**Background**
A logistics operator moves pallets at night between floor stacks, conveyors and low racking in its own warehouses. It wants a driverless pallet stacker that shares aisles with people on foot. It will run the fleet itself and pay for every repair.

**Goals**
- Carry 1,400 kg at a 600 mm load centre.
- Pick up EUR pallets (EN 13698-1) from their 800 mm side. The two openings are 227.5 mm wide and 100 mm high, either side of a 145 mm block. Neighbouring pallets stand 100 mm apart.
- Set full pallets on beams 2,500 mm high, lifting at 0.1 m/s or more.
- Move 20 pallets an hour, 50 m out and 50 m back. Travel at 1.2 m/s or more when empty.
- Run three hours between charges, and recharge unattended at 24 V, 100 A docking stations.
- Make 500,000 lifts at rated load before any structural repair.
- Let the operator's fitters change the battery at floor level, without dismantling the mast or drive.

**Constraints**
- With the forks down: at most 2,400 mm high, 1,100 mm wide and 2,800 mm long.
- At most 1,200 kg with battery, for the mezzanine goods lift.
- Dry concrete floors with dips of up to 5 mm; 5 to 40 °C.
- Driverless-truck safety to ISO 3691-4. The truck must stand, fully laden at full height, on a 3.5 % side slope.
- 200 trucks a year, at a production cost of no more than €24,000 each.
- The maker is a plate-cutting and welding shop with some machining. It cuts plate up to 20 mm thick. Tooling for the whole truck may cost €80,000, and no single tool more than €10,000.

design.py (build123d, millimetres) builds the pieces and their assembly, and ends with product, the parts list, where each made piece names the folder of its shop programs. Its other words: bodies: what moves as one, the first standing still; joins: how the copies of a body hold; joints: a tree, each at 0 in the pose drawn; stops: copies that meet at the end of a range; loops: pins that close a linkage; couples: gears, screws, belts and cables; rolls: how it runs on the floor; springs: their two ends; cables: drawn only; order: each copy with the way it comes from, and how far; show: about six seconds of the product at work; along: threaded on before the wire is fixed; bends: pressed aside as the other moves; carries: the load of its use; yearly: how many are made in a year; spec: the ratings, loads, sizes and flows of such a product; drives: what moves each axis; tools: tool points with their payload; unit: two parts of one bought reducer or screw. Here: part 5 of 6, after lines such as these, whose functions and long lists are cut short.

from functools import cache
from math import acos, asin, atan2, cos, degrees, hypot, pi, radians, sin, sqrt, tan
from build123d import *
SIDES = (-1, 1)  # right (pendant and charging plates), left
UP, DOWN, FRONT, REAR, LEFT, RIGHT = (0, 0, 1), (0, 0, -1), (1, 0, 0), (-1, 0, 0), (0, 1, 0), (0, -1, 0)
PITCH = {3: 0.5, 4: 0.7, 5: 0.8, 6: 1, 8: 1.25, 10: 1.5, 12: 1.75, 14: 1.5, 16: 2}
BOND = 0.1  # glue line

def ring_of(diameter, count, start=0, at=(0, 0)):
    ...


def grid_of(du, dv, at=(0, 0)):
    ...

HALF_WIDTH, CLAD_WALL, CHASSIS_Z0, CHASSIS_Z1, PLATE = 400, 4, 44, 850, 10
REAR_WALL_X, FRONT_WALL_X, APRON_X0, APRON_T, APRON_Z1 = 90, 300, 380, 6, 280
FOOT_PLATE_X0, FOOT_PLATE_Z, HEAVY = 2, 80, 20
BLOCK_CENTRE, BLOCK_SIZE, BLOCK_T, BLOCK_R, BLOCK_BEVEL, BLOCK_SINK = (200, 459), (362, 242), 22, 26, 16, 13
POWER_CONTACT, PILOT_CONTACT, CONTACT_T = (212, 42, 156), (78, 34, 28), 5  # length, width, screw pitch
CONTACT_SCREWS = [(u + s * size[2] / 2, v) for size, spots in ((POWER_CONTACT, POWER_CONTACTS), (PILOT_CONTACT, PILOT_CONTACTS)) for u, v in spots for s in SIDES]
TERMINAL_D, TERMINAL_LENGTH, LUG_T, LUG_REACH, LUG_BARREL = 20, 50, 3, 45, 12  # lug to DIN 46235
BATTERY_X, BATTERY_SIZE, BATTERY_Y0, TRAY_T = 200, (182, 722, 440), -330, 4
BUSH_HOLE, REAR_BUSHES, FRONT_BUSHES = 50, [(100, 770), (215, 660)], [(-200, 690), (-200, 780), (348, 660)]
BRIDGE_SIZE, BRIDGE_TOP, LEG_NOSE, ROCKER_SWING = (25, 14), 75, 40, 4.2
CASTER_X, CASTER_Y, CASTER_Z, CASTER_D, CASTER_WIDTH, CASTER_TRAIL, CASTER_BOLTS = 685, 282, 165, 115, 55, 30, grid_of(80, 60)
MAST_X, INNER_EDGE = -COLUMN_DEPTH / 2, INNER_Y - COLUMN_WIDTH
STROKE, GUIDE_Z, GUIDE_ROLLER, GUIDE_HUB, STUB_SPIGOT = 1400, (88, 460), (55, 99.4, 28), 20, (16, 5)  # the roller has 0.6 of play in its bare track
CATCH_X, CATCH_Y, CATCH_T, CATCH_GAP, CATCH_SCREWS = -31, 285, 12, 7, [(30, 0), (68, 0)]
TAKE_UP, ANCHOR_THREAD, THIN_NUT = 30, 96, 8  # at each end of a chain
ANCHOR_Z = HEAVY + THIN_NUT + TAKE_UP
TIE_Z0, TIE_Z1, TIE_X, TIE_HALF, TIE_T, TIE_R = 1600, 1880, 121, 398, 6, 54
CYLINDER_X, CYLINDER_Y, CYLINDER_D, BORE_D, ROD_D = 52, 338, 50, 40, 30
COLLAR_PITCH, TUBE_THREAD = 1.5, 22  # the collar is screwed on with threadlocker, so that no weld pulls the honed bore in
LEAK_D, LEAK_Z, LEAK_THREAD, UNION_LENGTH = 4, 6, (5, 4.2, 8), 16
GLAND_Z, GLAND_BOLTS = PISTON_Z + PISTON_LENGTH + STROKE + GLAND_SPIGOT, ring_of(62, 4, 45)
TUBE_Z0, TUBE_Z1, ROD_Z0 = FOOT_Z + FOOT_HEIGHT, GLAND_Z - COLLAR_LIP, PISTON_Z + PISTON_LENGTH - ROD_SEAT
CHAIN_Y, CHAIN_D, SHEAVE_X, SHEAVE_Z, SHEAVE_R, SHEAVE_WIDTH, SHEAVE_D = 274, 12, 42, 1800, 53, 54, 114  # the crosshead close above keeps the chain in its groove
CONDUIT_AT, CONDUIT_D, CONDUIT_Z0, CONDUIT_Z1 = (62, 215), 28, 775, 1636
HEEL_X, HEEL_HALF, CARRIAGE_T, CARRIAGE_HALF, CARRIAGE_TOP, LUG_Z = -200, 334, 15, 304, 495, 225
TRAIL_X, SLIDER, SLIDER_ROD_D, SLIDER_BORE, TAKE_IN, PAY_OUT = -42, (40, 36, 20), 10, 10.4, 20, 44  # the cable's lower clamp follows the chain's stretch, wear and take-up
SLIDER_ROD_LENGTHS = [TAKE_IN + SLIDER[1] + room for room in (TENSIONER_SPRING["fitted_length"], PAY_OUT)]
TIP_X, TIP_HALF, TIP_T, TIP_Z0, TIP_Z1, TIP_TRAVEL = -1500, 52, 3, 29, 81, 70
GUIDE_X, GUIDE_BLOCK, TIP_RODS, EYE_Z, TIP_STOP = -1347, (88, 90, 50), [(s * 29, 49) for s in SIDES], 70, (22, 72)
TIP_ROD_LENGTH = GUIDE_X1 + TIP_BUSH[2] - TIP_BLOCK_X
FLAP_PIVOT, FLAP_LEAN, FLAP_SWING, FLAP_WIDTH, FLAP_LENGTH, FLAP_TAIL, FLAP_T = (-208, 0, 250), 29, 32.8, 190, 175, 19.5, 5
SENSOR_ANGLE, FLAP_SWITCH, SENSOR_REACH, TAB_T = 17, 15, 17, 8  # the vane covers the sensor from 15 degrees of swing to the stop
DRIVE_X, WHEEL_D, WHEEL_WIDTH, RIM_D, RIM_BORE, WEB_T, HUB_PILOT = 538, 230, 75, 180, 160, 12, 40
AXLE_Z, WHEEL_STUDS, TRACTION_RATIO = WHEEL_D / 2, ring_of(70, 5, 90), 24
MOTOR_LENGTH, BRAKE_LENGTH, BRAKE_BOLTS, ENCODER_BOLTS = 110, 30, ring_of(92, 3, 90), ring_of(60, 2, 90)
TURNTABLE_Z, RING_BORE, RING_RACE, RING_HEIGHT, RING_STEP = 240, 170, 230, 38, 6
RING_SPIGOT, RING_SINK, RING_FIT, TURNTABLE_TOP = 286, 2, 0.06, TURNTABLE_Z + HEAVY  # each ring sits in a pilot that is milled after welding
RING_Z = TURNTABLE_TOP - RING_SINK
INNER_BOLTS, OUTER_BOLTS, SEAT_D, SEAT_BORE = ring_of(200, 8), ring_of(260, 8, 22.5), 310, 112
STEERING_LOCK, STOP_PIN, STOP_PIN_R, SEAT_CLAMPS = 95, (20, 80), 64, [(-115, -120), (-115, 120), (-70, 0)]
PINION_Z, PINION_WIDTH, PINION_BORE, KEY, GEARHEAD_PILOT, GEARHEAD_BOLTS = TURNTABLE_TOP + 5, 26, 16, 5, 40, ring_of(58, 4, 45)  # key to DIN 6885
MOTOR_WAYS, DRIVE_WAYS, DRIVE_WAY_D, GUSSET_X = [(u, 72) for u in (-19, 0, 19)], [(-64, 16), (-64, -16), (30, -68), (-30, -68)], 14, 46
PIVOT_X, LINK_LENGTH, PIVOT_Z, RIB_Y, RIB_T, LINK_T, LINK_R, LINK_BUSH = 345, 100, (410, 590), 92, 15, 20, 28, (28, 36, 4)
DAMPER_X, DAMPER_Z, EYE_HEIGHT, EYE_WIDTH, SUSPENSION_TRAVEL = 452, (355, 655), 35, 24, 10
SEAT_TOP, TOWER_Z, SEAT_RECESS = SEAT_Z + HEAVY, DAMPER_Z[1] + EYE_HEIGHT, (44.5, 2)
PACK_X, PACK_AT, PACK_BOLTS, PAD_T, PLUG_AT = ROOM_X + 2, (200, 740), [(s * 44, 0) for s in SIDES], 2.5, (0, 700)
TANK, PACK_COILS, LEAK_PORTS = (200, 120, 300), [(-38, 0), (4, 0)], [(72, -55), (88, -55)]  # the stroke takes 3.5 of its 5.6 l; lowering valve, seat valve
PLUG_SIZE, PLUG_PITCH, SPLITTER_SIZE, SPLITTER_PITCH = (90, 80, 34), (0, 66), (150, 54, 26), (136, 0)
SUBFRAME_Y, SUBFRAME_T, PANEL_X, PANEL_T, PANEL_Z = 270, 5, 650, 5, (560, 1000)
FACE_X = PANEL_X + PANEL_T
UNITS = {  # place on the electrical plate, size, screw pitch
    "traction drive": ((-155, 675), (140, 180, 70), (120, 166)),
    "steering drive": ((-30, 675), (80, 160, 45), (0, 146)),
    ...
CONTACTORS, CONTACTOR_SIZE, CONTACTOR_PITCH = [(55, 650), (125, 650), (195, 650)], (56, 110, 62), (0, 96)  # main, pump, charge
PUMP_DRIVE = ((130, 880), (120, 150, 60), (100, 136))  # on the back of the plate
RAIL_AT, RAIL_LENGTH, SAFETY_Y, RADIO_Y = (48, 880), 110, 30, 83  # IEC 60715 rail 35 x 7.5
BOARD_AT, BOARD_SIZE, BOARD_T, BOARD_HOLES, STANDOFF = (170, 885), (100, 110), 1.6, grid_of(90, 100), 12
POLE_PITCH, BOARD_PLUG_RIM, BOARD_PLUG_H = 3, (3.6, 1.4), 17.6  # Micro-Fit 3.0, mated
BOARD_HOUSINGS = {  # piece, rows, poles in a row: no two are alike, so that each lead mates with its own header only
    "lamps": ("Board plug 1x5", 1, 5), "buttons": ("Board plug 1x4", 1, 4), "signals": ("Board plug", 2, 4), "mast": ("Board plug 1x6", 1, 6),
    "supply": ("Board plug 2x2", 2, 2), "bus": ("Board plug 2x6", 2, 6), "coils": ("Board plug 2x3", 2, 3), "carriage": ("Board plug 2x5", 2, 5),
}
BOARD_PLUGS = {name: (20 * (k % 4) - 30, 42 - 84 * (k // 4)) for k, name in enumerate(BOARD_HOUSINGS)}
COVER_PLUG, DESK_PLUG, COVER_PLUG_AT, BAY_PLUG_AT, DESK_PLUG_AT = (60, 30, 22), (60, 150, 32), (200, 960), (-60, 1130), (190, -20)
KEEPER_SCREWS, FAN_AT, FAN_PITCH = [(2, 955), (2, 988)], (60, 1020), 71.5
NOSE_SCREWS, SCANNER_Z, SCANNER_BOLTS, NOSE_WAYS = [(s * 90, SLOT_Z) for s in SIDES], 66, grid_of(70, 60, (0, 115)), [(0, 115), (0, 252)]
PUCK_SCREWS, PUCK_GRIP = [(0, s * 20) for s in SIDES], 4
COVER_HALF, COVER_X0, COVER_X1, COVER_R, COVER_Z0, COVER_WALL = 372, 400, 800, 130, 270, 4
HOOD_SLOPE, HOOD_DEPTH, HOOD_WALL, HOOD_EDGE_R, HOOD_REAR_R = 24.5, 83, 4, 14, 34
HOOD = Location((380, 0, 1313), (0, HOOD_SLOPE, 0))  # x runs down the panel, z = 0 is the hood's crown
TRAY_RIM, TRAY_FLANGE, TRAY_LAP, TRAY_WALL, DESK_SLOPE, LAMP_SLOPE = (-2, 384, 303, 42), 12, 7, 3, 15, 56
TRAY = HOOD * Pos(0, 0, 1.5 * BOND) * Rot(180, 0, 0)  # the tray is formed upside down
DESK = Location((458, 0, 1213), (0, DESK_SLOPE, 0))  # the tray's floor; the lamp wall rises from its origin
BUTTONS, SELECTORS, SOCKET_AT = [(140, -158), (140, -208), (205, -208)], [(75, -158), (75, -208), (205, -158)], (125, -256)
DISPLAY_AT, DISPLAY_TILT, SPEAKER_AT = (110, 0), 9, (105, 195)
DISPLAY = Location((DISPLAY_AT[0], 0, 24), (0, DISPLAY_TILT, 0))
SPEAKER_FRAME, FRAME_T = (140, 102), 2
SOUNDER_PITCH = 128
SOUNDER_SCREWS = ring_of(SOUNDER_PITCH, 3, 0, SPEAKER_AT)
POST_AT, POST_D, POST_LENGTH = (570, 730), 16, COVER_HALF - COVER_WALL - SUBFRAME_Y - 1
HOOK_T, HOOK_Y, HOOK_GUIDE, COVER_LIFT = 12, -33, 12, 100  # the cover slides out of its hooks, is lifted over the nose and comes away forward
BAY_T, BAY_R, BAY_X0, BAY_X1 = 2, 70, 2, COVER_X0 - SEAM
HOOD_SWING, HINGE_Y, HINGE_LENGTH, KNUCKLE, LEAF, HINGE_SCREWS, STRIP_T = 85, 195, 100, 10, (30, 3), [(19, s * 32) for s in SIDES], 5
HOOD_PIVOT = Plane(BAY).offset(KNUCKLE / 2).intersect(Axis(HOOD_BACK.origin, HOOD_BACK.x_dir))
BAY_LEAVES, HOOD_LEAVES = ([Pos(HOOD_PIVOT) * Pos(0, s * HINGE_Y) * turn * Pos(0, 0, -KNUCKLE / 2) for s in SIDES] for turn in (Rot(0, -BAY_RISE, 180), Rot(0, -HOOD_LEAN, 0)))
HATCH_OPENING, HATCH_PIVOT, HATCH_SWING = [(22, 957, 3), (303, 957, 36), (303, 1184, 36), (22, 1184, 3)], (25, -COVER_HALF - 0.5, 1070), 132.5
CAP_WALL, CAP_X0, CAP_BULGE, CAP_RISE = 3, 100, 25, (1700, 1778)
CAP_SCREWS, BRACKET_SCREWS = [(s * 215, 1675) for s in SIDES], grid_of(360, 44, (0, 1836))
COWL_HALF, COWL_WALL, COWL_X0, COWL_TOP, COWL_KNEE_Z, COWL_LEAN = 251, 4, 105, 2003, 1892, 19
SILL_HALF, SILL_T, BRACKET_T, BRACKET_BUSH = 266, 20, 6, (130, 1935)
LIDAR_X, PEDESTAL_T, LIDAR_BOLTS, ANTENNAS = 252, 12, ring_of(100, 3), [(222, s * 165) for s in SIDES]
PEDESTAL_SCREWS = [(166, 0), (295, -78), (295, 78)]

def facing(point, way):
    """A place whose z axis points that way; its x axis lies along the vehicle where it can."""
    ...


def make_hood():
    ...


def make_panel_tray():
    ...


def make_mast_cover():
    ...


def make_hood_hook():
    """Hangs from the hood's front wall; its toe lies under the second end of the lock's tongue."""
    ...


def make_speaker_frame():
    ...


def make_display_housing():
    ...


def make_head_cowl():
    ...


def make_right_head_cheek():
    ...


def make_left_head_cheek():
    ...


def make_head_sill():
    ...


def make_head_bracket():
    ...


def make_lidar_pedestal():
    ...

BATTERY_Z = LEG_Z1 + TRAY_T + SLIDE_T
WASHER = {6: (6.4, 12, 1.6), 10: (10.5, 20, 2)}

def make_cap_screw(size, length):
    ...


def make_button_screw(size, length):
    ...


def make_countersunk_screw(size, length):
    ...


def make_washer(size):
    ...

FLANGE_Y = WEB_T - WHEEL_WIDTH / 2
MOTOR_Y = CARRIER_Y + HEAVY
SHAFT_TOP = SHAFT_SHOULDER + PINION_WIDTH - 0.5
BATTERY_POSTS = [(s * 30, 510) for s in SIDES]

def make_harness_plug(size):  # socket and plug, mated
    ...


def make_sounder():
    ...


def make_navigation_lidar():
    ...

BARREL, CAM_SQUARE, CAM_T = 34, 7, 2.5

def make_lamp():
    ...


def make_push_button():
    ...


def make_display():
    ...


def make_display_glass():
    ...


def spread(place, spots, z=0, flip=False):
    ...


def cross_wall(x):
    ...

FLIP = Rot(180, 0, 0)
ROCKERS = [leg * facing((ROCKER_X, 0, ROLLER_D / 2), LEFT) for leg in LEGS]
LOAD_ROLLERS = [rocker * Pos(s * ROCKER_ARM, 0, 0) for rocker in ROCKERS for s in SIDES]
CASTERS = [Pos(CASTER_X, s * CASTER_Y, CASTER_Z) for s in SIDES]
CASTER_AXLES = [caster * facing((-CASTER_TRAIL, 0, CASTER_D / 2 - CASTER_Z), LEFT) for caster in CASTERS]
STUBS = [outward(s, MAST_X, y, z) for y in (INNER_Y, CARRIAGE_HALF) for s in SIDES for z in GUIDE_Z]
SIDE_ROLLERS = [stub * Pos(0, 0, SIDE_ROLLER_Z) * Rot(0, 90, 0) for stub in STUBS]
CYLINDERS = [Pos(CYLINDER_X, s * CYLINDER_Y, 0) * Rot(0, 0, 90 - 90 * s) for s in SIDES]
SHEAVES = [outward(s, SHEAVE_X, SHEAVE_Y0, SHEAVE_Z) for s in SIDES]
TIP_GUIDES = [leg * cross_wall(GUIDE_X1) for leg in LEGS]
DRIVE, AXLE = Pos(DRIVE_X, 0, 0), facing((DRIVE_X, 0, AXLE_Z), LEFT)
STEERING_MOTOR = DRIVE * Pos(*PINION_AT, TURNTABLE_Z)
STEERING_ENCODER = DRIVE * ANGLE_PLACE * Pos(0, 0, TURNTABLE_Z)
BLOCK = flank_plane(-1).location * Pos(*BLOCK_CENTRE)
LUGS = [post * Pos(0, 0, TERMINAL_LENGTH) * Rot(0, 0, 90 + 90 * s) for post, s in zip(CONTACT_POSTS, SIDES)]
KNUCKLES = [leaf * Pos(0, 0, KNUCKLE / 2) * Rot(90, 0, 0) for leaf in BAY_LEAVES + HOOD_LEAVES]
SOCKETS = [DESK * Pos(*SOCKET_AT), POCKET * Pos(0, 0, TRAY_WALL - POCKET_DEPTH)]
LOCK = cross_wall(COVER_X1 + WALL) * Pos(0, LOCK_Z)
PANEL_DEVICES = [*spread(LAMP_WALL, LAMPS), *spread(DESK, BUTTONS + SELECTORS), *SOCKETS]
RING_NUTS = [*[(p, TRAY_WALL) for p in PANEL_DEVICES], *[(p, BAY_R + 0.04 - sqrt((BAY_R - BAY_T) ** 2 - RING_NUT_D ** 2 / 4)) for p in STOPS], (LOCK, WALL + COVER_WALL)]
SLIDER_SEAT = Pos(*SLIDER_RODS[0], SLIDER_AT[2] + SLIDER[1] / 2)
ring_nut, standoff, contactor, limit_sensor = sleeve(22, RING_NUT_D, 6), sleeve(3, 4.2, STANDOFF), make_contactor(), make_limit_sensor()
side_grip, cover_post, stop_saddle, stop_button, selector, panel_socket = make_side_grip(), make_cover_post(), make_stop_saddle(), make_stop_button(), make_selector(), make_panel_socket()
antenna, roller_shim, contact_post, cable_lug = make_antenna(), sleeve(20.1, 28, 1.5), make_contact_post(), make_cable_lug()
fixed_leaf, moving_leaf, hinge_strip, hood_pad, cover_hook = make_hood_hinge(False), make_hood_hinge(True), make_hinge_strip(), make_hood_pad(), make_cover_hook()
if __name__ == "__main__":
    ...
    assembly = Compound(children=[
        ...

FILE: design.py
        HOOD * make_hood(),  # Hood-1
        TRAY * make_panel_tray(),  # Panel tray-1
        *[p * fixed_leaf for p in KNUCKLES[:2]],  # Hood hinge fixed leaf
        *[p * moving_leaf for p in KNUCKLES[2:]],  # Hood hinge moving leaf
        *[p * Pos(0, 0, -wall) * hinge_strip for leaves, wall in ((BAY_LEAVES, BAY_T), (HOOD_LEAVES, HOOD_WALL)) for p in leaves],  # Hinge strip
        *[p * make_button_screw(5, 12) for leaf in BAY_LEAVES + HOOD_LEAVES for p in spread(leaf, HINGE_SCREWS, LEAF[1])],  # Hinge screw
        Pos(0, HOOK_Y, 0) * make_hood_hook(),  # Hood hook-1
        DESK * Pos(*DESK_PLUG_AT, -TRAY_WALL) * FLIP * make_harness_plug(DESK_PLUG),  # Desk plug-1
        PANEL_DEVICES[0] * make_lamp(),  # White lamp-1
        PANEL_DEVICES[1] * make_lamp(),  # Green lamp-1
        PANEL_DEVICES[2] * make_lamp(),  # Red lamp-1
        PANEL_DEVICES[3] * make_lamp(),  # Blue lamp-1
        PANEL_DEVICES[4] * make_push_button(),  # Reset button-1
        PANEL_DEVICES[5] * make_push_button(),  # Pause button-1
        PANEL_DEVICES[6] * make_push_button(),  # Start button-1
        *[p * selector for p in spread(DESK, SELECTORS)],  # Selector switch
        *[p * panel_socket for p in SOCKETS],  # Panel socket
        *[p * Pos(0, 0, -depth) * FLIP * ring_nut for p, depth in RING_NUTS],  # Ring nut
        DESK * make_display_housing(),  # Display housing-1
        DESK * DISPLAY * make_display(),  # Display-1
        DESK * DISPLAY * make_display_glass(),  # Display screen-1
        DESK * Pos(*SPEAKER_AT, -TRAY_WALL) * FLIP * make_sounder(),  # Sounder-1
        DESK * make_speaker_frame(),  # Speaker frame-1
        *[p * make_button_screw(4, 12) for p in spread(DESK, SOUNDER_SCREWS, FRAME_T)],  # Sounder screw

        cross_wall(0) * make_mast_cover(),  # Mast cover-1
        *[p * make_washer(6) for p in spread(cross_wall(TIE_X + CAP_WALL), CAP_SCREWS)],  # Mast cover washer
        *[p * make_button_screw(6, 12) for p in spread(cross_wall(TIE_X + CAP_WALL), CAP_SCREWS, WASHER[6][2])],  # Mast cover screw
        Pos(TIE_X + CAP_WALL + BOND, 0, 0) * make_head_sill(),  # Head sill-1
        Location() * make_head_bracket(),  # Head bracket-1
        *[p * make_cap_screw(6, 12) for p in spread(cross_wall(TIE_X), BRACKET_SCREWS)],  # Bracket screw
        Location() * make_head_cowl(),  # Head cowl-1
        Location() * make_right_head_cheek(),  # Right head cheek-1
        Location() * make_left_head_cheek(),  # Left head cheek-1
        Pos(0, 0, COWL_TOP) * make_lidar_pedestal(),  # Lidar pedestal-1
        *[p * make_button_screw(6, 25) for p in spread(Location(), PEDESTAL_SCREWS, COWL_TOP + PEDESTAL_T)],  # Pedestal screw
        Pos(LIDAR_X, 0, COWL_TOP + PEDESTAL_T) * make_navigation_lidar(),  # Navigation lidar-1
        *[p * make_countersunk_screw(5, 20) for p in spread(Pos(LIDAR_X, 0, COWL_TOP), LIDAR_BOLTS, flip=True)],  # Lidar screw
        *[p * antenna for p in spread(Location(), ANTENNAS, COWL_TOP)],  # Antenna
    ])


# The product

def copies(name, *numbers):
    return [f"{name}-{n}" for n in numbers]


def first(count, *names):
    return [f"{name}-{n + 1}" for name in names for n in range(count)]


def made(material, finish, *names):
    return {name: {"folder": name.lower().replace(" ", "_"), "material": material, "finish": finish} for name in names}


def unit(what, finish, grams, material="steel", threads=(), **words):
    return {"bought": what, "finish": finish, "material": material, "grams": grams, **({"threads": list(threads)} if threads else {}), **words}


def threads(size, start, end, at=((0, 0),), plane=Plane.XY, male=False, pitch=None):
    pitch = pitch or PITCH[size]
    return [{"male": male, "d": size, "pitch": pitch, "from": plane.from_local_coords((u, v, start)), "to": plane.from_local_coords((u, v, end))} for u, v in at]


DARK, LIGHT, BLACK, RED, BRIGHT = "#46464b paint", "#c9cdd1 paint", "#1c1c1e plastic", "#dc2f28 paint", "zinc steel"
S355, S235, DC01, ALUMINIUM = "structural steel S355", "mild steel S235", "steel DC01", "aluminium 6061-T6"
BOARD_PLUG_NAMES = [f"{piece}-1" for piece, _, _ in BOARD_HOUSINGS.values()]
BARREL_THREAD = threads(22, 0, -22, male=True, pitch=1)
FASTENERS = {  # every screw in metal that has no lock nut is set with medium threadlocker
    "ISO4762 M3x8": ["Traction encoder screw", "Board screw"], "ISO4762 M3x10": ["Obstacle lidar screw"], "ISO4762 M4x20": ["Tip sensor screw", "Side roller screw"], "ISO4762 M5x8": ["Keeper screw"],
    "ISO4762 M5x10": ["Plate screw", "Unit screw", "Pump controller screw", "Edge screw"], "ISO4762 M5x12": ["Plug screw"], "ISO4762 M5x16": ["Height encoder screw", "Splitter screw", "Scanner screw"],
    "ISO4762 M5x20": ["Tee screw"], "ISO4762 M5x35": ["Limit screw"], "ISO4762 M5x40": ["Brake screw"], "ISO4762 M6x12": ["Bracket screw"],
    "ISO4762 M6x16": ["Post screw"], "ISO4762 M6x25": ["Clamp screw"], "ISO4762 M6x30": ["Gland screw"], "ISO4762 M6x35": ["Tensioner screw"], "ISO4762 M4x12": ["Steering encoder screw"],
    "ISO4762 M8x16": ["Subframe screw"], "ISO4762 M8x25": ["Caster screw", "Carriage stop screw"], "ISO4762 M8x30": ["Reducer screw", "Traction motor screw"], "ISO4762 M8x35": ["Seat screw"],
    "ISO4762 M8x45": ["Turntable screw"], "ISO4762 M10x20": ["Lug screw"], "ISO4762 M10x25": ["Foot screw", "Block screw"], "ISO4762 M10x35": ["Pack screw"], "ISO4762 M12x40": ["Rod screw"],
    "ISO4762 M12x65": ["Damper bolt"], "ISO4762 M16x40": ["Link bolt"], "ISO7380 M4x12": ["Fan screw", "Holster screw", "Sounder screw"], "ISO7380 M5x5": ["Rail screw"],
    "ISO7380 M5x12": ["Tip screw", "Flap screw", "Cam screw", "Hinge screw"], "ISO7380 M5x30": ["Steering motor screw"], "ISO7380 M6x12": ["Bay screw", "Mast cover screw"],
    "ISO7380 M6x16": ["Pinion screw", "Nose screw"], "ISO7380 M6x25": ["Pedestal screw"], "ISO7380 M8x16": ["Door screw"], "ISO10642 M5x20": ["Lidar screw"],
    "ISO10642 M6x16": ["Slide screw"], "ISO4026 M8x25": ["Rocker set screw"], "ISO4026 M12x35": ["Piston stud"], "ISO2338 20x80": ["Stop pin"], "ISO7380 M4x8": ["Rear panel screw"],
    "ISO4032 M4": ["Holster nut"], "ISO7040 M10": ["Wheel nut"], "ISO7040 M12": ["Damper nut"], "ISO4032 M16": ["Anchor nut"], "ISO4035 M16": ["Anchor lock nut"],
    "ISO7089 M6": ["Contact washer", "Mast cover washer", "Nose washer"], "ISO7089 M10": ["Block washer", "Pack spacer"], "STANDOFF M3x12": ["Board standoff"],
    "BEARING 6204": ["Roller bearing inner", "Roller bearing outer"],
}
LOAD_ROLLER, CASTER, DAMPER = "polyurethane load roller 80 x 90", "swivel castor 115 x 55, 600 kg", "hydraulic damper 300 long, 20 stroke"
DRIVE_WHEEL = "drive wheel 230 x 75, polyurethane cast on a steel hub, five holes, 1000 kg"
MAST_BEARING, SLEWING_RING = "mast roller bearing 55 x 99.4 x 28 for a 100 track, 45 kN static", "slewing bearing 170 x 306 x 44, sealed, 100 teeth of module 3"
SIDE_GUIDE, HOOD_HINGE = "side thrust roller 20 x 24 in a 44 cartridge, set by shims, 8 kN", "torque hinge 100 long, 5 N m, with an opening stop"
REDUCER, TRACTION_MOTOR = "planetary wheel reducer 24:1, taper roller output, lip seal", "traction motor 24 V 1500 W 3000 rpm"
STEERING_UNIT, SCREEN = "servo gear motor 24 V 200 W, planetary 70:1, absolute encoder", "display terminal 24 V 4 W with keys"
PENDANT = "hand pendant 24 V with a two-channel, three-position enabling switch in its grip, spiral cord and plug"
SPEED_ENCODER = "safety encoder 24 V 1 W, sine and cosine, 1024 lines, hub with a flat, PL d"
ANGLE_ENCODER = "multiturn absolute safety encoder for slewing rings 24 V 2 W, CANopen Safety, PL d, with its pinion of 20 teeth, module 3"

PIECES = {
    **made(S355, DARK, "Rear bulkhead", "Front bulkhead", "Leg", "Leg nose", "Leg cheek", "Leg bridge", "Right side plate", "Left side plate", "Caster plate", "Foot plate", "Suspension rib",
           "Spring bridge", "Damper lug", "Outer column", "Anchor shelf", "Inner column", "Lower tie", "Crosshead", "Crosshead cap", "Crosshead rib", "Sheave hanger", "Carriage plate", "Carriage cheek",
           "Chain lug", "Fork", "Fork bar", "Pallet flap", "Tip guide", "Link arm", "Link bar", "Drive seat", "Seat upright", "Turntable", "Wheel carrier", "Carrier gusset",
           "Cross tie", "Cross tie end", "Carriage stop", "Heel bar", "Heel box", "Heel box end", "Flap vane", "Sensor tab", "Switch post"),
    **made(S235, DARK, "Cover ledge", "Battery tray", "Conduit", "Conduit tab", "Battery door", "Head bracket", "Rear band"),
    **made(S235, "#28282a paint", "Apron", "Bumper plate"),
    **made(S235, LIGHT, "Top tie"),
    **made(S355, LIGHT, "Cylinder foot", "Cylinder collar", "Hatch"),
    **made(S355, "steel", "Roller stub"),
    **made(DC01, "steel", "Side shim"),
    **made(S235, BRIGHT, "Right subframe", "Left subframe", "Electrical plate", "Lock keeper", "Hinge strip"),
    **made(S355, BRIGHT, "Rocker plate", "Spring seat"),
    **made(S235, RED, "Tip shoe"),
    **made(ALUMINIUM, RED, "Tip block"),
    **made(ALUMINIUM, "aluminium", "Cover post", "Lidar pedestal"),
    **made(DC01, LIGHT, "Bay cover", "Bay back", "Hatch stop", "Rear guard", "Rear panel"),
    **made("steel C45", "blackened steel", "Rocker pin", "Roller axle", "Sheave", "Sheave pin", "Link sleeve"),
    **made("alloy steel 42CrMo4", "blackened steel", "Steering pinion"),
    **made("cast iron", "cast iron", "Piston", "Cylinder gland"),
    **made("hardened shaft steel", "chrome", "Piston rod"),
    **made("spring steel", "blackened steel", "Damper spring", "Tip spring", "Tensioner spring"),
    **made("ABS", DARK, "Right flank", "Left flank", "Right head cheek", "Left head cheek"),
    **made("ABS", "#333336 paint", "Right skirt", "Left skirt", "Nose plate", "Scanner pod"),
    **made("ABS", LIGHT, "Front cover", "Hood", "Mast cover", "Head cowl", "Head sill", "Lock handle", "Service pocket"),
    **made("ABS", "#2b2b2e plastic", "Panel tray", "Display housing", "Holster", "Side grip", "Hatch pull", "Speaker frame", "Hood hook", "Cover hook"),
    **made("PETG", "#2b2b2e plastic", "Stop saddle", "Lidar seat"),
    **made("PC", "#e2271c plastic", "Right lens", "Left lens"),
    **made("acetal (POM)", "#38383c plastic", "Contact block", "Battery slide", "Tensioner slider"),
    **made("brass C260", "#e9e4cc nickel", "Power contact", "Pilot contact"),
    **made("brass C360", "#e9e4cc nickel", "Contact post"),
    **made("rubber NBR", "black rubber", "Pack pad", "Door pad"),
    **made("FR4", "green", "Interface board"),
    **{name: {"bought": what} for what, names in FASTENERS.items() for name in names},
    "Contact screw": {"bought": "ISO10642 M6x40", "material": "brass", "finish": "nickel"},
    "Contact nut": {"bought": "ISO4032 M6", "material": "brass", "finish": "nickel"},
    "Cable lug": unit("crimped cable lug DIN 46235, 35 mm2, M10", "tin", 30, "copper"),
    "Lug washer": unit("conical spring washer DIN 6796 M10", BRIGHT, 6, "spring steel"),
    "Load roller hub": unit(LOAD_ROLLER, "steel", 740),
    "Load roller tread": unit(LOAD_ROLLER, "#a8473a plastic", 230, "polyurethane"),
    "Caster top": unit(CASTER, BRIGHT, 950, threads=threads(8, 0, -10, CASTER_BOLTS)),
    "Caster fork": unit(CASTER, BRIGHT, 950),
    "Caster wheel": unit(CASTER, "#a8473a plastic", 1900, "polyurethane"),
    "Wheel hub": unit(DRIVE_WHEEL, "blackened steel", 4750),
    "Drive tyre": unit(DRIVE_WHEEL, "#a8473a plastic", 1450, "polyurethane"),
    "Cylinder tube": unit(f"honed cylinder tube EN 10305-1, 40 H8 x 50, {TUBE_Z1 - TUBE_Z0} long, one end coned and threaded M50x1.5", LIGHT, 8290, S355,
                          threads(CYLINDER_D, TUBE_Z1 - TUBE_Z0, TUBE_Z1 - TUBE_Z0 - TUBE_THREAD, male=True, pitch=COLLAR_PITCH)),
    "Leak union": unit("push-in hose union M5 with its seal, for 4 x 2.5 tube", "nickel", 4, "brass", threads(LEAK_THREAD[0], 0, -6, male=True)),
    "Rod wiper": unit("press-in rod wiper seal 30 x 38 x 7", "black rubber", 4, "rubber NBR"),
    "Piston seal": unit("piston seal ring 40 x 30 x 8", "black rubber", 5, "rubber NBR"),
    "Burst valve": unit("hose union with burst valve M14x1.5, 250 bar", BRIGHT, 75, threads=threads(14, 0, -11, male=True)),
    "Oil tee": unit("hydraulic tee block with hose unions, 250 bar", BRIGHT, 470),
    "Power pack": unit("hydraulic power pack 24 V 3000 W, 9 l/min, 170 bar, 6.5 l tank with breather filter and two leak-off ports, check and relief valves, "
                       "pressure-compensated proportional lowering valve behind a normally closed seat valve, pressure sensor",
                       "#303236 paint", 24000, threads=threads(10, 0, 26, PACK_BOLTS, Plane.YZ)),
    "Guide roller inner": unit(MAST_BEARING, "steel", 220),
    "Guide roller outer": unit(MAST_BEARING, "steel", 780),
    "Side roller housing": unit(SIDE_GUIDE, "steel", 190),
    "Side roller": unit(SIDE_GUIDE, "steel", 44),
    "Guide circlip": unit("circlip DIN 471 55 x 2", "blackened steel", 12, "spring steel", flexible=True),
    "Piston circlip": unit("circlip DIN 471 30 x 1.5", "blackened steel", 4, "spring steel", flexible=True),
    "Sheave circlip": unit("circlip DIN 471 25 x 1.2", "blackened steel", 2, "spring steel", flexible=True),
    "Sheave bearing inner": unit("ball bearing 6305-2RS", "steel", 70),
    "Sheave bearing outer": unit("ball bearing 6305-2RS", "steel", 165),
    "Sheave spacer": unit("spacer ring 25 x 35 x 20", "steel", 73),
    "Roller shim": unit("shim ring DIN 988 20 x 28 x 1.5", "steel", 4),
    "Sheave shim": unit("support washer DIN 988 25 x 35 x 2", "steel", 7),
    "Chain anchor": unit("anchor bolt M16 for leaf chain LH0844, 44 kN", BRIGHT, 250, threads=threads(16, 0, -ANCHOR_THREAD, male=True)),
    "Limit sensor": unit("inductive limit sensor 24 V 0.3 W", "#e0b21c plastic", 60, "PBT"),
    "Mast switch": unit("inductive safety sensor M12, 24 V 0.5 W, 4 mm range, two outputs, PL d", "nickel", 40, "brass", threads(12, 0, -SENSOR_REACH, male=True, pitch=1)),
    "Height encoder": unit("draw-wire encoder 3 m, 24 V 1 W, CANopen", "aluminium", 550, "aluminium"),
    **{name: unit(f"shoulder screw 10 x {length}, M8", "blackened steel", grams, threads=threads(8, -length, -length - 13, male=True)) for name, length, grams in (
        ("Tip rod", TIP_ROD_LENGTH, 138), ("Tensioner rod", SLIDER_ROD_LENGTHS[0], 101), ("Tensioner stop", SLIDER_ROD_LENGTHS[1], 77))},
    "Tip bush": unit("flanged plain bush 10 x 14 x 14, self-lubricating", "white plastic", 2, "acetal (POM)"),
    "Tip contact sensor": unit("inductive safety sensor 24 V 0.5 W, 4 mm range, two outputs, PL d", "#e0b21c plastic", 25, "PBT"),
    "Tip stop": unit("hexagon spacer bolt M6 x 40", BRIGHT, 29, threads=threads(6, 0, -9, male=True)),
    "Link shim": unit("shim ring DIN 988 28 x 40 x 1.5", "steel", 7),
    "Link bush": unit("flanged bush ISO 2795 28 x 36 x 22", "bronze", 75, "sintered bronze"),
    **{name: unit(f"{kind} sensor M12 x {reach}, 24 V 0.3 W", "nickel", 40, "brass", threads(12, 0, -reach, male=True, pitch=1)) for name, kind, reach in (
        ("Tip photo sensor", "laser photoelectric", 50), ("Pallet sensor", "4 mm inductive", SENSOR_REACH), ("Steering zero sensor", "inductive", HEAVY))},
    "Flap hinge fixed leaf": unit("spring hinge 170 long, 1.8 N m", DARK, 180),
    "Flap hinge moving leaf": unit("spring hinge 170 long, 1.8 N m", DARK, 100),
    "Hatch hinge fixed leaf": unit("torque hinge 200 long, 1.5 N m", DARK, 50),
    "Hatch hinge moving leaf": unit("torque hinge 200 long, 1.5 N m", DARK, 50),
    "Hood hinge fixed leaf": unit(HOOD_HINGE, LIGHT, 110),
    "Hood hinge moving leaf": unit(HOOD_HINGE, LIGHT, 85),
    "Hood pad": unit("rubber buffer 16 x 8 with an M5 stud", "black rubber", 4, "rubber NR", threads(5, 0, -10, male=True)),
    "Sensor splitter": unit("M12 junction box, 6 ports", "#e0b21c plastic", 220, "PBT"),
    "Damper body": unit(DAMPER, "black paint", 2800),
    "Damper rod": unit(DAMPER, "chrome", 600),
    "Slewing gear ring": unit(SLEWING_RING, "steel", 7700, threads=threads(8, RING_HEIGHT + RING_STEP, RING_HEIGHT + RING_STEP - 24, OUTER_BOLTS)),
    "Slewing inner ring": unit(SLEWING_RING, "steel", 5400),
    "Steering motor": unit(STEERING_UNIT, "black paint", 2900, threads=threads(5, 0, -14, GEARHEAD_BOLTS)),
    "Steering shaft": unit(STEERING_UNIT, "steel", 230, threads=threads(6, SHAFT_TOP, SHAFT_TOP - 18)),
    "Target spacer": unit("spacer ring 8.4 x 14 x 4", "steel", 3),
    "Pinion washer": unit("washer ISO 7094 M6", BRIGHT, 5),
    "Reducer case": unit(REDUCER, "black paint", 4200),
    "Reducer output": unit(REDUCER, "steel", 1600, threads=threads(10, FLANGE_Y - 8, FLANGE_Y - 27, WHEEL_STUDS, male=True)),
    "Reducer input": unit(REDUCER, "steel", 200),
    "Traction stator": unit(TRACTION_MOTOR, "black paint", 8500, threads=threads(5, MOTOR_LENGTH, MOTOR_LENGTH - 14, BRAKE_BOLTS)),
    "Traction rotor": unit(TRACTION_MOTOR, "steel", 3100),
    "Traction brake": unit("spring-applied brake 24 V 25 W, 16 N m", BRIGHT, 1800, threads=threads(3, BRAKE_LENGTH, BRAKE_LENGTH - 9, ENCODER_BOLTS)),
    "Traction encoder": unit(SPEED_ENCODER, BLACK, 60, "PBT"),
    "Encoder hub": unit(SPEED_ENCODER, "steel", 15),
    "Steering encoder": unit(ANGLE_ENCODER, "aluminium", 200, "aluminium"),
    "Encoder pinion": unit(ANGLE_ENCODER, BLACK, 80, "acetal (POM)"),
    "Battery": unit("lithium iron phosphate battery pack 24 V 180 Ah, 450 A peak, in a steel case, with BMS protection and thermistor", "#2f3a48 paint", 90000),
    "Battery plug": unit("battery connector pair 350 A, 500 A peak, for 70 mm2", "#c22a22 plastic", 420, "PC"),
    **{f"{name} grommet": unit(f"rubber grommet for a {hole} hole in a {wall} wall", "black rubber", grams, "rubber NBR") for name, hole, wall, grams in (
        ("Cable", BUSH_HOLE, PLATE, 12), ("Head", BUSH_HOLE, BRACKET_T, 9), ("Nose", 24, APRON_T, 3), ("Lead", DRIVE_WAY_D, HEAVY, 2))},
    "Conduit bush": unit("push-on end bush for 28 conduit", "black rubber", 3, "rubber NBR"),
    "Cable clamp": unit("cable clamp DIN 3015-1, size 1", BLACK, 16, "PP"),
    "Wire end": unit("draw-wire end fitting with an M4 stud", "brass", 5, "brass", threads(4, 0, -6, male=True)),
    "Lead gland": unit("cable gland M16x1.5, 5 to 10", BLACK, 6, "PA6", threads(16, 0, -8, male=True, pitch=1.5)),
    "Traction controller": unit("traction motor controller 24 V 200 A with precharge and safe torque off, CANopen", BLACK, 1900, "aluminium"),

    "Steering controller": unit("servo motor controller 24 V 30 A with safe torque off, CANopen", "aluminium", 550, "aluminium"),
    "Pump controller": unit("pump motor controller 24 V 200 A with precharge, safe torque off and proportional valve driver, CANopen", BLACK, 1300, "aluminium"),
    "Converter": unit("DC converter 24 V to 24 V, 8 A, remote on and off", "aluminium", 480, "aluminium"),
    "Navigation computer": unit("navigation computer 24 V 25 W", "#3a4656 paint", 1400, "aluminium"),
    "Fuse block": unit("fuse block 24 V with fuses 250 A, 200 A, 125 A, 40 A and 10 A", BLACK, 260, "PBT"),
    "Contactor": unit("contactor 24 V 250 A with mirror contact", BLACK, 650, "PBT"),
    **{piece: unit(f"keyed connector Micro-Fit 3.0, {rows * columns} poles, {'dual' if rows == 2 else 'single'} row, header with plug", BLACK, 1 + rows * columns / 4, "PA6")
       for piece, rows, columns in BOARD_HOUSINGS.values()},
    "Cover plug": unit("keyed connector pair with a mounting base, 18 poles", BLACK, 30, "PA6"),
    "Desk plug": unit("keyed connector pair with a mounting base, 48 poles", BLACK, 140, "PA6"),
    "Mounting rail": unit("mounting rail IEC 60715 35 x 7.5, 110 long", BRIGHT, 40),
    "Safety controller": unit("safety controller 24 V 6 W, 24 inputs, 12 outputs of 2 A, two-axis encoder monitor, rail clip, PL e", "#e0b21c plastic", 480, "PA6"),
    "Wireless client": unit("wireless client module 24 V 5 W with rail clip", "#5b626a plastic", 300, "PA6"),
    "Bumper edge": unit("safety edge switch, rubber profile 26 x 42 on its carrier rail", "black rubber", 1900, "rubber EPDM"),
    "Safety scanner": unit("safety laser scanner 24 V 7 W, 270 degrees, PL d", BLACK, 1200, "aluminium", threads(5, -52, -40, [(y, z - SCANNER_Z) for y, z in SCANNER_BOLTS], Plane.YZ)),
    "Obstacle lidar": unit("obstacle lidar 24 V 3 W, 20 m", BLACK, 230, "ABS", threads(3, 0, 8, PUCK_SCREWS)),
    "Navigation lidar": unit("navigation lidar 24 V 8 W, 360 degrees, 50 m", BLACK, 1100, "aluminium", threads(5, 0, 12, LIDAR_BOLTS)),
    "Antenna": unit("stub antenna 2.4 and 5 GHz, M12 stud", BLACK, 45, "ABS", threads(12, 0, -16, male=True, pitch=1)),
    "Fan": unit("fan 80 x 25 with finger guard, 24 V 2 W", BLACK, 85, "PBT", threads(4, 0, 25, grid_of(FAN_PITCH, FAN_PITCH))),
    "Sounder": unit("voice sounder 24 V 2 W", BLACK, 260, "aluminium", threads(4, 0, 8, ring_of(SOUNDER_PITCH, 3))),
    "Right LED strip": unit("LED strip 24 V 3 W, red, right", "white plastic", 12, "PC"),
    "Left LED strip": unit("LED strip 24 V 3 W, red, left", "white plastic", 12, "PC"),
    **{f"{colour} lamp": unit(f"pilot lamp 22 mm 24 V 0.5 W, {colour.lower()}", f"{shade} plastic", 22, "PC", BARREL_THREAD) for colour, shade in (
        ("White", "#eef0f4"), ("Green", "#6cc04a"), ("Red", "#e23a3a"), ("Blue", "#4a58b8"))},
    **{f"{job} button": unit(f"push button switch 22 mm 24 V, {job.lower()}", f"{shade} plastic", 28, "PC", BARREL_THREAD) for job, shade in (
        ("Reset", "#dfe3e3"), ("Pause", "#eab040"), ("Start", "#56a83a"))},
    "Selector switch": unit("selector switch 22 mm 24 V, two contacts with positive opening", BLACK, 32, "PC", BARREL_THREAD),
    "Stop button": unit("emergency stop button switch 22 mm 24 V, two break contacts", "#e0261c plastic", 50, "PC", BARREL_THREAD),
    "Panel socket": unit("panel socket 22 mm, 8 poles", "nickel", 45, "brass", BARREL_THREAD),
    "Ring nut": unit("ring nut M22x1", BLACK, 3, "PA6", threads(22, 0, 6, pitch=1)),
    "Lock": unit("cam lock 22 mm", "chrome", 65, "zinc", BARREL_THREAD),
    "Lock barrel": unit("cam lock 22 mm", "chrome", 30, "zinc", threads(5, 0.2 - BARREL - CAM_T, 12 - BARREL)),
    "Lock cam": unit("offset tongue 36 for a cam lock", BRIGHT, 17),
    "Pendant": unit(PENDANT, "#303034 plastic", 520, "ABS"),
    "Coiled cord": unit(PENDANT, "black rubber", 150, "TPU"),
    "Cord plug": unit(PENDANT, "nickel", 60, "brass"),
    "Display": unit(SCREEN, "#8d8fa0 plastic", 380, "ABS"),
    "Display screen": unit(SCREEN, "#aab0a2 plastic", 25, "PC"),
}

DEVICE_NAMES = [*first(1, "White lamp", "Green lamp", "Red lamp", "Blue lamp", "Reset button", "Pause button", "Start button"), *first(3, "Selector switch"), "Panel socket-1"]
BODIES = {
    "chassis": [],
    "inner mast": [*first(1, "Lower tie", "Crosshead", "Crosshead cap", "Crosshead rib"), *first(2, "Inner column", "Piston", "Piston seal", "Piston circlip", "Piston stud", "Piston rod", "Rod screw"),
                   *first(2, "Sheave pin", "Sheave circlip", "Sheave spacer", "Carriage stop"), *first(6, "Sheave shim"), *first(8, "Side roller screw"),
                   *first(4, "Sheave hanger", "Roller stub", "Guide roller inner", "Guide circlip", "Side shim", "Side roller housing", "Sheave bearing inner", "Carriage stop screw")],
    "carriage": [*first(1, "Carriage plate", "Flap hinge fixed leaf", "Sensor tab", "Pallet sensor", "Sensor splitter"),
                 *first(4, "Fork bar", "Heel bar", "Tip sensor screw"), *first(8, "Tip bush"),
                 *first(2, "Carriage cheek", "Chain lug", "Fork", "Tip guide", "Tip stop", "Tip photo sensor", "Tip contact sensor", "Flap screw", "Splitter screw"),
                 *[c for name in ("Roller stub", "Guide roller inner", "Guide circlip", "Side shim", "Side roller housing") for c in copies(name, 5, 6, 7, 8)],
                 *copies("Side roller screw", *range(9, 17)), *first(2, "Heel box", "Heel box end"), *first(1, "Tensioner rod", "Tensioner stop", "Tensioner spring"),
                 *copies("Chain anchor", 3, 4), *copies("Anchor nut", 3, 4), *copies("Anchor lock nut", 3, 4, 7, 8), "Lead grommet-8", "Wire end-1"],
    "tensioner": ["Tensioner slider-1", "Cable clamp-2", "Tensioner screw-1"],
    "pallet flap": first(1, "Pallet flap", "Flap vane", "Flap hinge moving leaf"),
    "hatch": first(1, "Hatch", "Hatch pull", "Hatch hinge moving leaf"),
    "hood": [*first(1, "Hood", "Panel tray", "Hood hook", "Desk plug", "Display housing", "Display", "Display screen", "Sounder", "Speaker frame", "Cord plug", "Coiled cord"), *DEVICE_NAMES,
             *first(len(DEVICE_NAMES), "Ring nut"), *first(3, "Sounder screw"), *first(2, "Hood hinge moving leaf"), *copies("Hinge strip", 3, 4), *copies("Hinge screw", 5, 6, 7, 8)],
    "front cover": [*first(1, "Front cover", "Right lens", "Left lens", "Right LED strip", "Left LED strip", "Cover plug", "Lock handle", "Lock", "Holster", "Pendant"),
                    *first(2, "Side grip", "Cover hook", "Holster screw", "Holster nut"), f"Ring nut-{len(RING_NUTS)}"],
    "lock": first(1, "Lock barrel", "Lock cam", "Cam screw"),
    "seat": [*first(1, "Drive seat", "Slewing gear ring", "Steering zero sensor", "Damper bolt", "Damper nut"), *first(2, "Seat upright"), *copies("Damper lug", 3, 4),
             *[c for name in ("Link shim", "Link sleeve", "Link bolt") for c in copies(name, 2, 4, 6, 8)], *first(8, "Seat screw")],
    "damper body": ["Damper body-1"],
    "damper rod": first(1, "Damper rod", "Spring seat", "Damper spring"),
    "wheel frame": [*first(1, "Turntable", "Wheel carrier", "Slewing inner ring", "Steering motor", "Reducer case", "Traction stator", "Traction brake", "Traction encoder"),
                    *first(2, "Carrier gusset", "Traction encoder screw"), *first(3, "Brake screw"), *first(4, "Steering motor screw", "Traction motor screw"), *first(6, "Reducer screw"),
                    *first(8, "Turntable screw"), *first(7, "Lead grommet"), *first(1, "Stop pin", "Target spacer", "Steering encoder"), *first(2, "Steering encoder screw")],
    "encoder pinion": ["Encoder pinion-1"],
    "pinion": first(1, "Steering shaft", "Steering pinion", "Pinion washer", "Pinion screw"),
    "drive wheel": [*first(1, "Reducer output", "Wheel hub", "Drive tyre"), *first(5, "Wheel nut")],
    "traction rotor": first(1, "Traction rotor", "Reducer input", "Encoder hub"),
    **{f"guide roller {n}": [f"Guide roller outer-{n}"] for n in range(1, 9)},
    **{f"side roller {n}": [f"Side roller-{n}"] for n in range(1, 9)},
    **{f"load roller {n}": [f"Load roller hub-{n}", f"Load roller tread-{n}", *copies("Roller bearing outer", 2 * n - 1, 2 * n)] for n in range(1, 5)},
}
PAIRS = ((1, 1, 2, RIGHT, LEFT), (2, 3, 4, LEFT, RIGHT))  # a side's number, the numbers of its two-fold pieces, its outward and inward ways
for n, a, b, *_ in PAIRS:
    BODIES |= {
        f"link {n}": [f"Link bar-{n}", *copies("Link arm", a, b), *copies("Link bush", *range(2 * a - 1, 2 * b + 1))],
        f"sheave {n}": [f"Sheave-{n}", *copies("Sheave bearing outer", a, b)],
        f"rocker {n}": [*copies("Rocker plate", a, b), *copies("Roller axle", a, b), *[f"{name}-{k}" for name in ("Roller bearing inner", "Roller shim") for k in range(2 * a - 1, 2 * b + 1)]],
        f"caster fork {n}": [f"Caster fork-{n}"],
        f"caster wheel {n}": [f"Caster wheel-{n}"],
        f"fork tip {n}": [f"Tip shoe-{n}", f"Tip block-{n}", *copies("Tip rod", a, b), *copies("Tip spring", a, b), *copies("Tip screw", a, b, a + 4, b + 4)],
    }


def joined(kind, piece, *others):
    return [[piece, other, kind] for other in others]


# Welds are MAG fillets, plug welds at the hinges and the hatch stop, and butt welds ground flush at the forks' knees.
# The toe of each fork's heel weld is ground (FAT 125): its hot spot of 180 MPa then bears about 650,000 rated lifts.
# At the top of each side plate the toes of the column's weld are ground too, and the relief's cut edge is dressed.
# Plastics are bonded with methacrylate, skirts and flanks with polyurethane.
JOINS = [
    *joined("weld", "Rear bulkhead-1", *first(2, "Leg"), *first(1, "Right side plate", "Left side plate", "Foot plate", "Conduit tab")),
    *joined("weld", "Front bulkhead-1", *first(2, "Leg", "Suspension rib"), *first(1, "Right side plate", "Left side plate")),
    *joined("weld", "Right side plate-1", *first(1, "Outer column", "Foot plate", "Apron", "Bumper plate", "Rear band", "Rear guard")),
    *joined("weld", "Left side plate-1", "Outer column-2", *first(1, "Foot plate", "Apron", "Bumper plate", "Rear band", "Rear guard")),
    *joined("weld", "Apron-1", "Bumper plate-1", *first(2, "Caster plate"), *first(4, "Cover ledge")),
    *joined("weld", "Battery tray-1", *first(2, "Leg")), ["Foot plate-1", "Switch post-1", "weld"],
    *joined("weld", "Spring bridge-1", *first(2, "Suspension rib", "Damper lug")),
    *joined("weld", "Top tie-1", "Anchor shelf-1", *first(2, "Outer column")),
    *joined("weld", "Anchor shelf-1", *first(2, "Outer column")),
    *joined("weld", "Conduit-1", "Anchor shelf-1", "Conduit tab-1"),
    *joined("weld", "Lower tie-1", *first(2, "Inner column")),
    *joined("weld", "Crosshead-1", "Crosshead cap-1", "Crosshead rib-1", *first(2, "Inner column"), *first(4, "Sheave hanger")),
    *joined("weld", "Crosshead rib-1", *copies("Sheave hanger", 1, 3)),
    *joined("weld", "Carriage plate-1", "Sensor tab-1", *first(2, "Carriage cheek", "Fork", "Heel box"), *first(4, "Heel bar")),
    *joined("weld", "Drive seat-1", *first(2, "Seat upright"), *copies("Damper lug", 3, 4)),
    *joined("weld", "Turntable-1", "Wheel carrier-1", *first(2, "Carrier gusset")),
    *joined("weld", "Wheel carrier-1", *first(2, "Carrier gusset")),
    *joined("weld", "Bay cover-1", "Bay back-1", "Hatch stop-1", "Hatch hinge fixed leaf-1"),
    ["Hatch-1", "Hatch hinge moving leaf-1", "weld"], *joined("weld", "Pallet flap-1", "Flap hinge moving leaf-1", "Flap vane-1"),
    *joined("rests", "Battery-1", *first(2, "Battery slide")),  # shut in by its four slides; the door's pad presses it against the tray's lip
    ["Pendant-1", "Holster-1", "rests"],
    ["Cord plug-1", "Panel socket-1", "press"],  # a push-pull latch inside the plug holds it
    *joined("press", "Electrical plate-1", *first(4, "Board standoff")),
    # Grommets are tight in their holes and also catch behind their walls
    *joined("press", "Rear bulkhead-1", *first(2, "Cable grommet")),
    *joined("press", "Front bulkhead-1", *copies("Cable grommet", 3, 4, 5)),
    ["Head bracket-1", "Head grommet-1", "press"], ["Apron-1", "Nose grommet-1", "press"],
    *joined("press", "Turntable-1", "Stop pin-1", *first(7, "Lead grommet")), ["Chain lug-2", "Lead grommet-8", "press"],
    *joined("press", "Conduit-1", *first(2, "Conduit bush")),
    *joined("solder", "Interface board-1", *BOARD_PLUG_NAMES),  # the header is soldered and its plug latches in it
    *joined("clamp", "Mounting rail-1", "Safety controller-1", "Wireless client-1"),
    *joined("glue", "Apron-1", "Right skirt-1", "Left skirt-1"),
    *joined("glue", "Scanner pod-1", "Nose plate-1", "Lidar seat-1"),
    *joined("glue", "Front cover-1", *first(1, "Right lens", "Left lens", "Right LED strip", "Left LED strip", "Lock handle", "Cover plug"), *first(2, "Side grip", "Cover hook")),
    *joined("glue", "Hood-1", "Hood hook-1", *copies("Hinge strip", 3, 4)),
    *joined("glue", "Bay cover-1", *first(2, "Hinge strip")),
    *joined("glue", "Panel tray-1", "Hood-1", "Display housing-1", "Desk plug-1"),
    *joined("glue", "Head cowl-1", "Right head cheek-1", "Left head cheek-1"),
    ["Right flank-1", "Right side plate-1", "glue"], ["Left flank-1", "Left side plate-1", "glue"], ["Hatch pull-1", "Hatch-1", "glue"], ["Service pocket-1", "Bay cover-1", "glue"],
    ["Display-1", "Display housing-1", "snap"], ["Head sill-1", "Mast cover-1", "glue"], ["Cover plug-2", "Bay back-1", "glue"], ["Door pad-1", "Battery door-1", "glue"],
]
for n, a, b, *_ in PAIRS:
    for piece in ("Leg", "Leg nose", "Leg bridge"):
        JOINS += joined("weld", f"{piece}-{n}", *copies("Leg cheek", a, b))
    JOINS += [
        [f"Cylinder tube-{n}", f"Cylinder foot-{n}", "weld"],
        *joined("weld", f"Inner column-{n}", *copies("Roller stub", a, b)),
        *joined("weld", f"Carriage cheek-{n}", f"Chain lug-{n}", *copies("Roller stub", a + 4, b + 4)),
        *joined("weld", f"Cross tie end-{n}", "Cross tie-1", f"Leg-{n}"),
        *joined("weld", f"Fork-{n}", f"Tip guide-{n}", *copies("Fork bar", a, b), *copies("Heel bar", a, b)),
        *joined("weld", f"Heel box-{n}", *copies("Heel bar", a, b)),
        *joined("weld", f"Heel box end-{n}", f"Heel bar-{a if n == 1 else b}", f"Carriage cheek-{n}", "Carriage plate-1"),
        *joined("press", f"Tip guide-{n}", *copies("Tip bush", a, b, a + 4, b + 4)),
        [f"Contact post-{n}", f"Power contact-{n}", "solder"],
        *joined("weld", f"Link bar-{n}", *copies("Link arm", a, b)),
        *joined("press", f"Sheave-{n}", *copies("Sheave bearing outer", a, b)),
        [f"Cylinder gland-{n}", f"Rod wiper-{n}", "press"], [f"Sheave pin-{n}", f"Sheave circlip-{n}", "snap"], [f"Piston-{n}", f"Piston circlip-{n}", "snap"],
    ]
    for k in (a, b):
        JOINS += joined("press", f"Roller axle-{k}", *copies("Rocker plate", a, b), *copies("Roller bearing inner", 2 * k - 1, 2 * k))
        JOINS += joined("press", f"Load roller hub-{k}", *copies("Roller bearing outer", 2 * k - 1, 2 * k))
        JOINS += joined("press", f"Link arm-{k}", *copies("Link bush", 2 * k - 1, 2 * k))
        JOINS += joined("weld", f"Heel bar-{k}", f"Fork bar-{k}")
for n in range(1, 9):
    JOINS += joined("press", f"Roller stub-{n}", f"Guide roller inner-{n}") + joined("snap", f"Roller stub-{n}", f"Guide circlip-{n}")


def joint(name, kind, on, place, moves=None, **words):
    return {"name": name, "type": kind, "on": on, "moves": moves or name, "at": place.position, "axis": [round(v, 6) for v in Plane(place).z_dir], **words}


def crosswise(place):
    return facing(place.position, LEFT)


LINK_SWING = round(degrees(asin(SUSPENSION_TRAVEL / LINK_LENGTH)), 1)
JOINTS = [
    joint("lift", "slide", "chassis", CYLINDERS[0] * Pos(0, 0, GLAND_Z), "inner mast", range=[0, STROKE]),
    joint("carriage", "slide", "inner mast", Pos(MAST_X, 0, GUIDE_Z[0]), range=[0, STROKE + CATCH_GAP]),
    joint("tensioner", "slide", "carriage", SLIDER_SEAT, range=[-TAKE_IN, PAY_OUT], holds_by="load"),
    joint("suspension", "hinge", "chassis", facing((PIVOT_X, 0, PIVOT_Z[0]), LEFT), "link 1", range=[-LINK_SWING, LINK_SWING], holds_by="load"),
    joint("link 2", "hinge", "chassis", facing((PIVOT_X, 0, PIVOT_Z[1]), LEFT), range=[-LINK_SWING, LINK_SWING], holds_by="load"),
    joint("seat", "hinge", "link 1", facing((PIVOT_X + LINK_LENGTH, 0, PIVOT_Z[0]), LEFT), range=[-LINK_SWING, LINK_SWING], holds_by="load"),
    joint("damper rod", "hinge", "chassis", facing((DAMPER_X, 0, DAMPER_Z[1]), LEFT)),
    joint("damper body", "slide", "damper rod", Pos(DAMPER_X, 0, sum(DAMPER_Z) / 2), range=[-SUSPENSION_TRAVEL, SUSPENSION_TRAVEL]),
    joint("steering", "hinge", "seat", DRIVE * Pos(0, 0, RING_Z + RING_HEIGHT / 2), "wheel frame", range=[-STEERING_LOCK, STEERING_LOCK]),
    joint("pinion", "hinge", "wheel frame", STEERING_MOTOR),
    joint("encoder pinion", "hinge", "wheel frame", STEERING_ENCODER),
    joint("traction", "hinge", "wheel frame", AXLE, "drive wheel"),
    joint("traction rotor", "hinge", "wheel frame", AXLE * Pos(0, 0, MOTOR_Y)),
    joint("pallet flap", "hinge", "carriage", facing(FLAP_PIVOT, RIGHT), range=[0, FLAP_SWING],
          holds_by=first(1, "Flap hinge fixed leaf", "Flap hinge moving leaf")),  # the hinge's own spring returns it to 0
    joint("hatch", "hinge", "chassis", facing(HATCH_PIVOT, DOWN), range=[0, HATCH_SWING], holds_by=first(1, "Hatch hinge fixed leaf", "Hatch hinge moving leaf")),
    joint("hood", "hinge", "chassis", facing(HOOD_PIVOT, RIGHT), range=[0, HOOD_SWING], after={"lock": 90}, holds_by=first(1, "Hood hinge fixed leaf", "Hood hinge moving leaf")),
    joint("front cover", "slide", "chassis", Pos(POST_AT[0], 0, POST_AT[1]), range=[0, HOOK_GUIDE], after={"lock": 90, "hood": HOOD_SWING}, lifts_off=True),
    joint("lock", "hinge", "front cover", LOCK * FLIP, range=[0, 90], holds_by=first(1, "Lock", "Lock barrel")),
    *[joint(f"guide roller {k + 1}", "hinge", "inner mast" if k < 4 else "carriage", crosswise(p)) for k, p in enumerate(STUBS)],
    *[joint(f"side roller {k + 1}", "hinge", "inner mast" if k < 4 else "carriage", p) for k, p in enumerate(SIDE_ROLLERS)],
    *[joint(f"sheave {k + 1}", "hinge", "inner mast", crosswise(p * Pos(0, 0, SHEAVE_WIDTH / 2))) for k, p in enumerate(SHEAVES)],
    *[joint(f"fork tip {k + 1}", "slide", "carriage", p * Pos(*TIP_RODS[0]), range=[0, TIP_TRAVEL]) for k, p in enumerate(TIP_GUIDES)],
    *[joint(f"rocker {k + 1}", "hinge", "chassis", p, range=[-ROCKER_SWING, ROCKER_SWING], holds_by="load") for k, p in enumerate(ROCKERS)],
    *[joint(f"load roller {k + 1}", "hinge", f"rocker {k // 2 + 1}", p) for k, p in enumerate(LOAD_ROLLERS)],
    *[joint(f"caster fork {k + 1}", "hinge", "chassis", p * Pos(0, 0, -26)) for k, p in enumerate(CASTERS)],
    *[joint(f"caster wheel {k + 1}", "hinge", f"caster fork {k + 1}", p) for k, p in enumerate(CASTER_AXLES)],
]



def run(diameter, corners, body="chassis"):
    """The stations of a cable that is tied to a body and rounds these corners."""
    corners = [Vector(p) for p in corners]
    ways = [(b - a).normalized() for a, b in zip(corners, corners[1:])]
    stations = [[body, corners[0], ways[0]]]
    for corner, a, b in zip(corners[1:], ways, ways[1:]):
        reach = diameter * max(0.5, CABLE_BEND * tan(radians(a.get_angle(b)) / 2))
        stations += [[body, corner - a * reach, a], [body, corner + b * reach, b]]
    return [*stations, [body, corners[-1], ways[-1]]]


def cable(diameter, finish, *corners, body="chassis", before=()):
    return {"d": diameter, "finish": finish, "through": [*before, *run(diameter, corners, body)]}


def lane(loom, u, v):
    """The corners of one cable in a loom, u and v off its centre line."""
    corners = [Vector(p) for p in loom]
    ways = [(b - a).normalized() for a, b in zip(corners, corners[1:])]
    spots = [(facing(corners[0], tuple(ways[0])) * Pos(u, v)).position]
    for corner, a, b in zip(corners[1:], ways, [*ways[1:], ways[-1]]):
        spots.append(spots[-1] + a * ((corner - spots[-1]).dot(a + b) / a.dot(a + b)))
    return spots


def legs(start, *moves):
    """Corners from a start; each move names the coordinates that change."""
    corners = [dict(zip("xyz", Vector(start)))]
    for move in moves:
        corners.append(corners[-1] | move)
    return [tuple(corner.values()) for corner in corners]


def x_to(x):
    return {"x": x}


def y_to(y):
    return {"y": y}


def z_to(z):
    return {"z": z}


def terminal(name, along, proud, level):
    """The last leg into a unit on the electrical plate, from a level above or below it; behind the plate, proud is negative."""
    (y, z), height = CASES[name]
    return legs((FACE_X + proud, y + along, level), z_to(z + height / 2 if level > z else z - height / 2))


def through_gland(spot, name, proud):
    """A lead of the drive unit is gripped in the electrical plate before it reaches its terminal."""
    return [(PANEL_X - 26, *spot), *terminal(name, spot[0] - CASES[name][0][0], proud, spot[1])]


def jumper(diameter, finish, level, start, end):
    return cable(diameter, finish, *reversed(terminal(*start, level)), *terminal(*end, level))


def riser(diameter, finish, y, proud, lower, upper):
    """A straight lead between two units that stand one above the other."""
    return cable(diameter, finish, *[terminal(name, y - CASES[name][0][0], proud, level)[1] for name, level in ((lower, PANEL_Z[1]), (upper, PANEL_Z[0]))])


def plug(name, pole, level):
    """The last legs into a plug on the interface board."""
    (u, v), (_, rows, columns) = BOARD_PLUGS[name], BOARD_HOUSINGS[name]
    row, column = divmod(pole, columns)
    y, z = BOARD_AT[0] + u + 4 * (column - (columns - 1) / 2), BOARD_AT[1] + v - 4 * (row - (rows - 1) / 2)
    return legs((PLUG_X + 20 + 6 * row + 14 * (v < 0), y, level), z_to(z), x_to(PLUG_X))


def tail(place, length=25):
    return [(place * Pos(0, 0, -BARREL - z)).position for z in (0, length)]


def desk_lead(diameter, start, depth, pole, safe=False):
    """A device's lead runs under the desk to a pole of the desk's plug."""
    u, v, _ = Plane(DESK).to_local_coords(start[-1])
    end = legs((u, v, -depth), dict(x=DESK_PLUG_AT[0] + pole[0], y=DESK_PLUG_AT[1] + pole[1]), z_to(-TRAY_WALL - DESK_PLUG[2]))
    return cable(diameter, SAFETY if safe else SIGNAL, *start, *[(DESK * Pos(p)).position for p in end], body="hood")


def desk_loom(diameter, finish, y, *end):
    """A lead from the desk's plug is tied under the lamps, and hangs in a loop that lets the hood open."""
    tied = [(DESK * Pos(u, y, -TRAY_WALL - 10)).position for u in (DESK_PLUG_AT[0] - DESK_PLUG[0] / 2, -50)]
    return cable(diameter, finish, (400, y, LOOM_Z), (600, y, LOOM_Z), *end, before=run(diameter, tied, "hood"))


def over_sheave(y):
    return [["inner mast", (SHEAVE_X + SHEAVE_R * u, y, SHEAVE_Z + SHEAVE_R * w), (w, 0, -u)] for u, w in ring_of(2, 8)[4::-1]]


def through_ring(diameter, lead, way, spot):
    """A lead of the wheel frame rises through the turntable to the steering axis, where it is free to twist."""
    return run(diameter, [*lead, (DRIVE_X + way[0], way[1], lead[-1][2]), (DRIVE_X + way[0], way[1], TURNTABLE_TOP + 14), *legs((DRIVE_X + spot[0], spot[1], SEAT_TOP + 14), z_to(SEAT_TOP + 40))], "wheel frame")


CABLE_BEND, MAIN_D, POWER_D, HOSE_D, LOOM_Z = 3.5, 14, 10, 13, 1045
PLUS, MINUS, SIGNAL, SAFETY, MOTOR = "red rubber", "black rubber", "grey plastic", "yellow plastic", "orange plastic"
PLUG_X, COIL_X = PANEL_X + STANDOFF + BOARD_T + BOARD_PLUG_H, FACE_X + CONTACTOR_SIZE[2] + 14
CASES = {**{name: (at, size[1] - 30 * bool(pitch[1])) for name, (at, size, pitch) in (UNITS | {"pump drive": PUMP_DRIVE}).items()},
         "safety": ((SAFETY_Y, RAIL_AT[1]), 100), "radio": ((RADIO_Y, RAIL_AT[1]), 100), **{name: (at, CONTACTOR_SIZE[1] - 30) for name, at in zip(("main", "pump", "charge"), CONTACTORS)}}
(HOSE_BUSH, MAST_BUSH), (POWER_BUSH, CHARGE_BUSH, SIGNAL_BUSH) = REAR_BUSHES, FRONT_BUSHES
POSTS = [(BATTERY_X + u, BATTERY_Y0 + v, BATTERY_Z + BATTERY_SIZE[2] + 34) for u, v in BATTERY_POSTS]
PUMP_POSTS = [(PACK_X + 76, PACK_AT[0] + s * 28, PACK_AT[1] + 255) for s in SIDES]
VALVE_COILS = [(PACK_X + 205, PACK_AT[0] + y, PACK_AT[1] + z) for y, z in PACK_COILS]
STUDS = [p.position for p in spread(BLOCK, CONTACT_SCREWS, BLOCK_T + CONTACT_T - 40)]
LUG_ENDS = [(lug * Pos(LUG_REACH, 0, LUG_BARREL / 2 + 0.5)).position for lug in LUGS]
MAST_LOOM = legs((*CONDUIT_AT, 1670), z_to(MAST_BUSH[1]), x_to(240), y_to(SIGNAL_BUSH[0]), x_to(355), z_to(1080), y_to(110), x_to(620))
MAST_LANES = [lane(MAST_LOOM, *spot) for spot in [*ring_of(14, 5, 180), (10, 11), (10, -11), (15, 0), (-10, 12), (2.6, 8.1), (3.9, -7.9)]]
BRAKE_Y, SPLITTER_X, CHAIN_END = MOTOR_Y + MOTOR_LENGTH, HEEL_X + CARRIAGE_T + SPLITTER_SIZE[2], ANCHOR_Z + 29
BAY_PLUG_X, BAY_PLUG_TOP, COVER_PLUG_X = REAR_WALL_X + COVER_PLUG[2], BAY_PLUG_AT[1] + COVER_PLUG[1] / 2, COVER_X1 - COVER_WALL - COVER_PLUG[2]
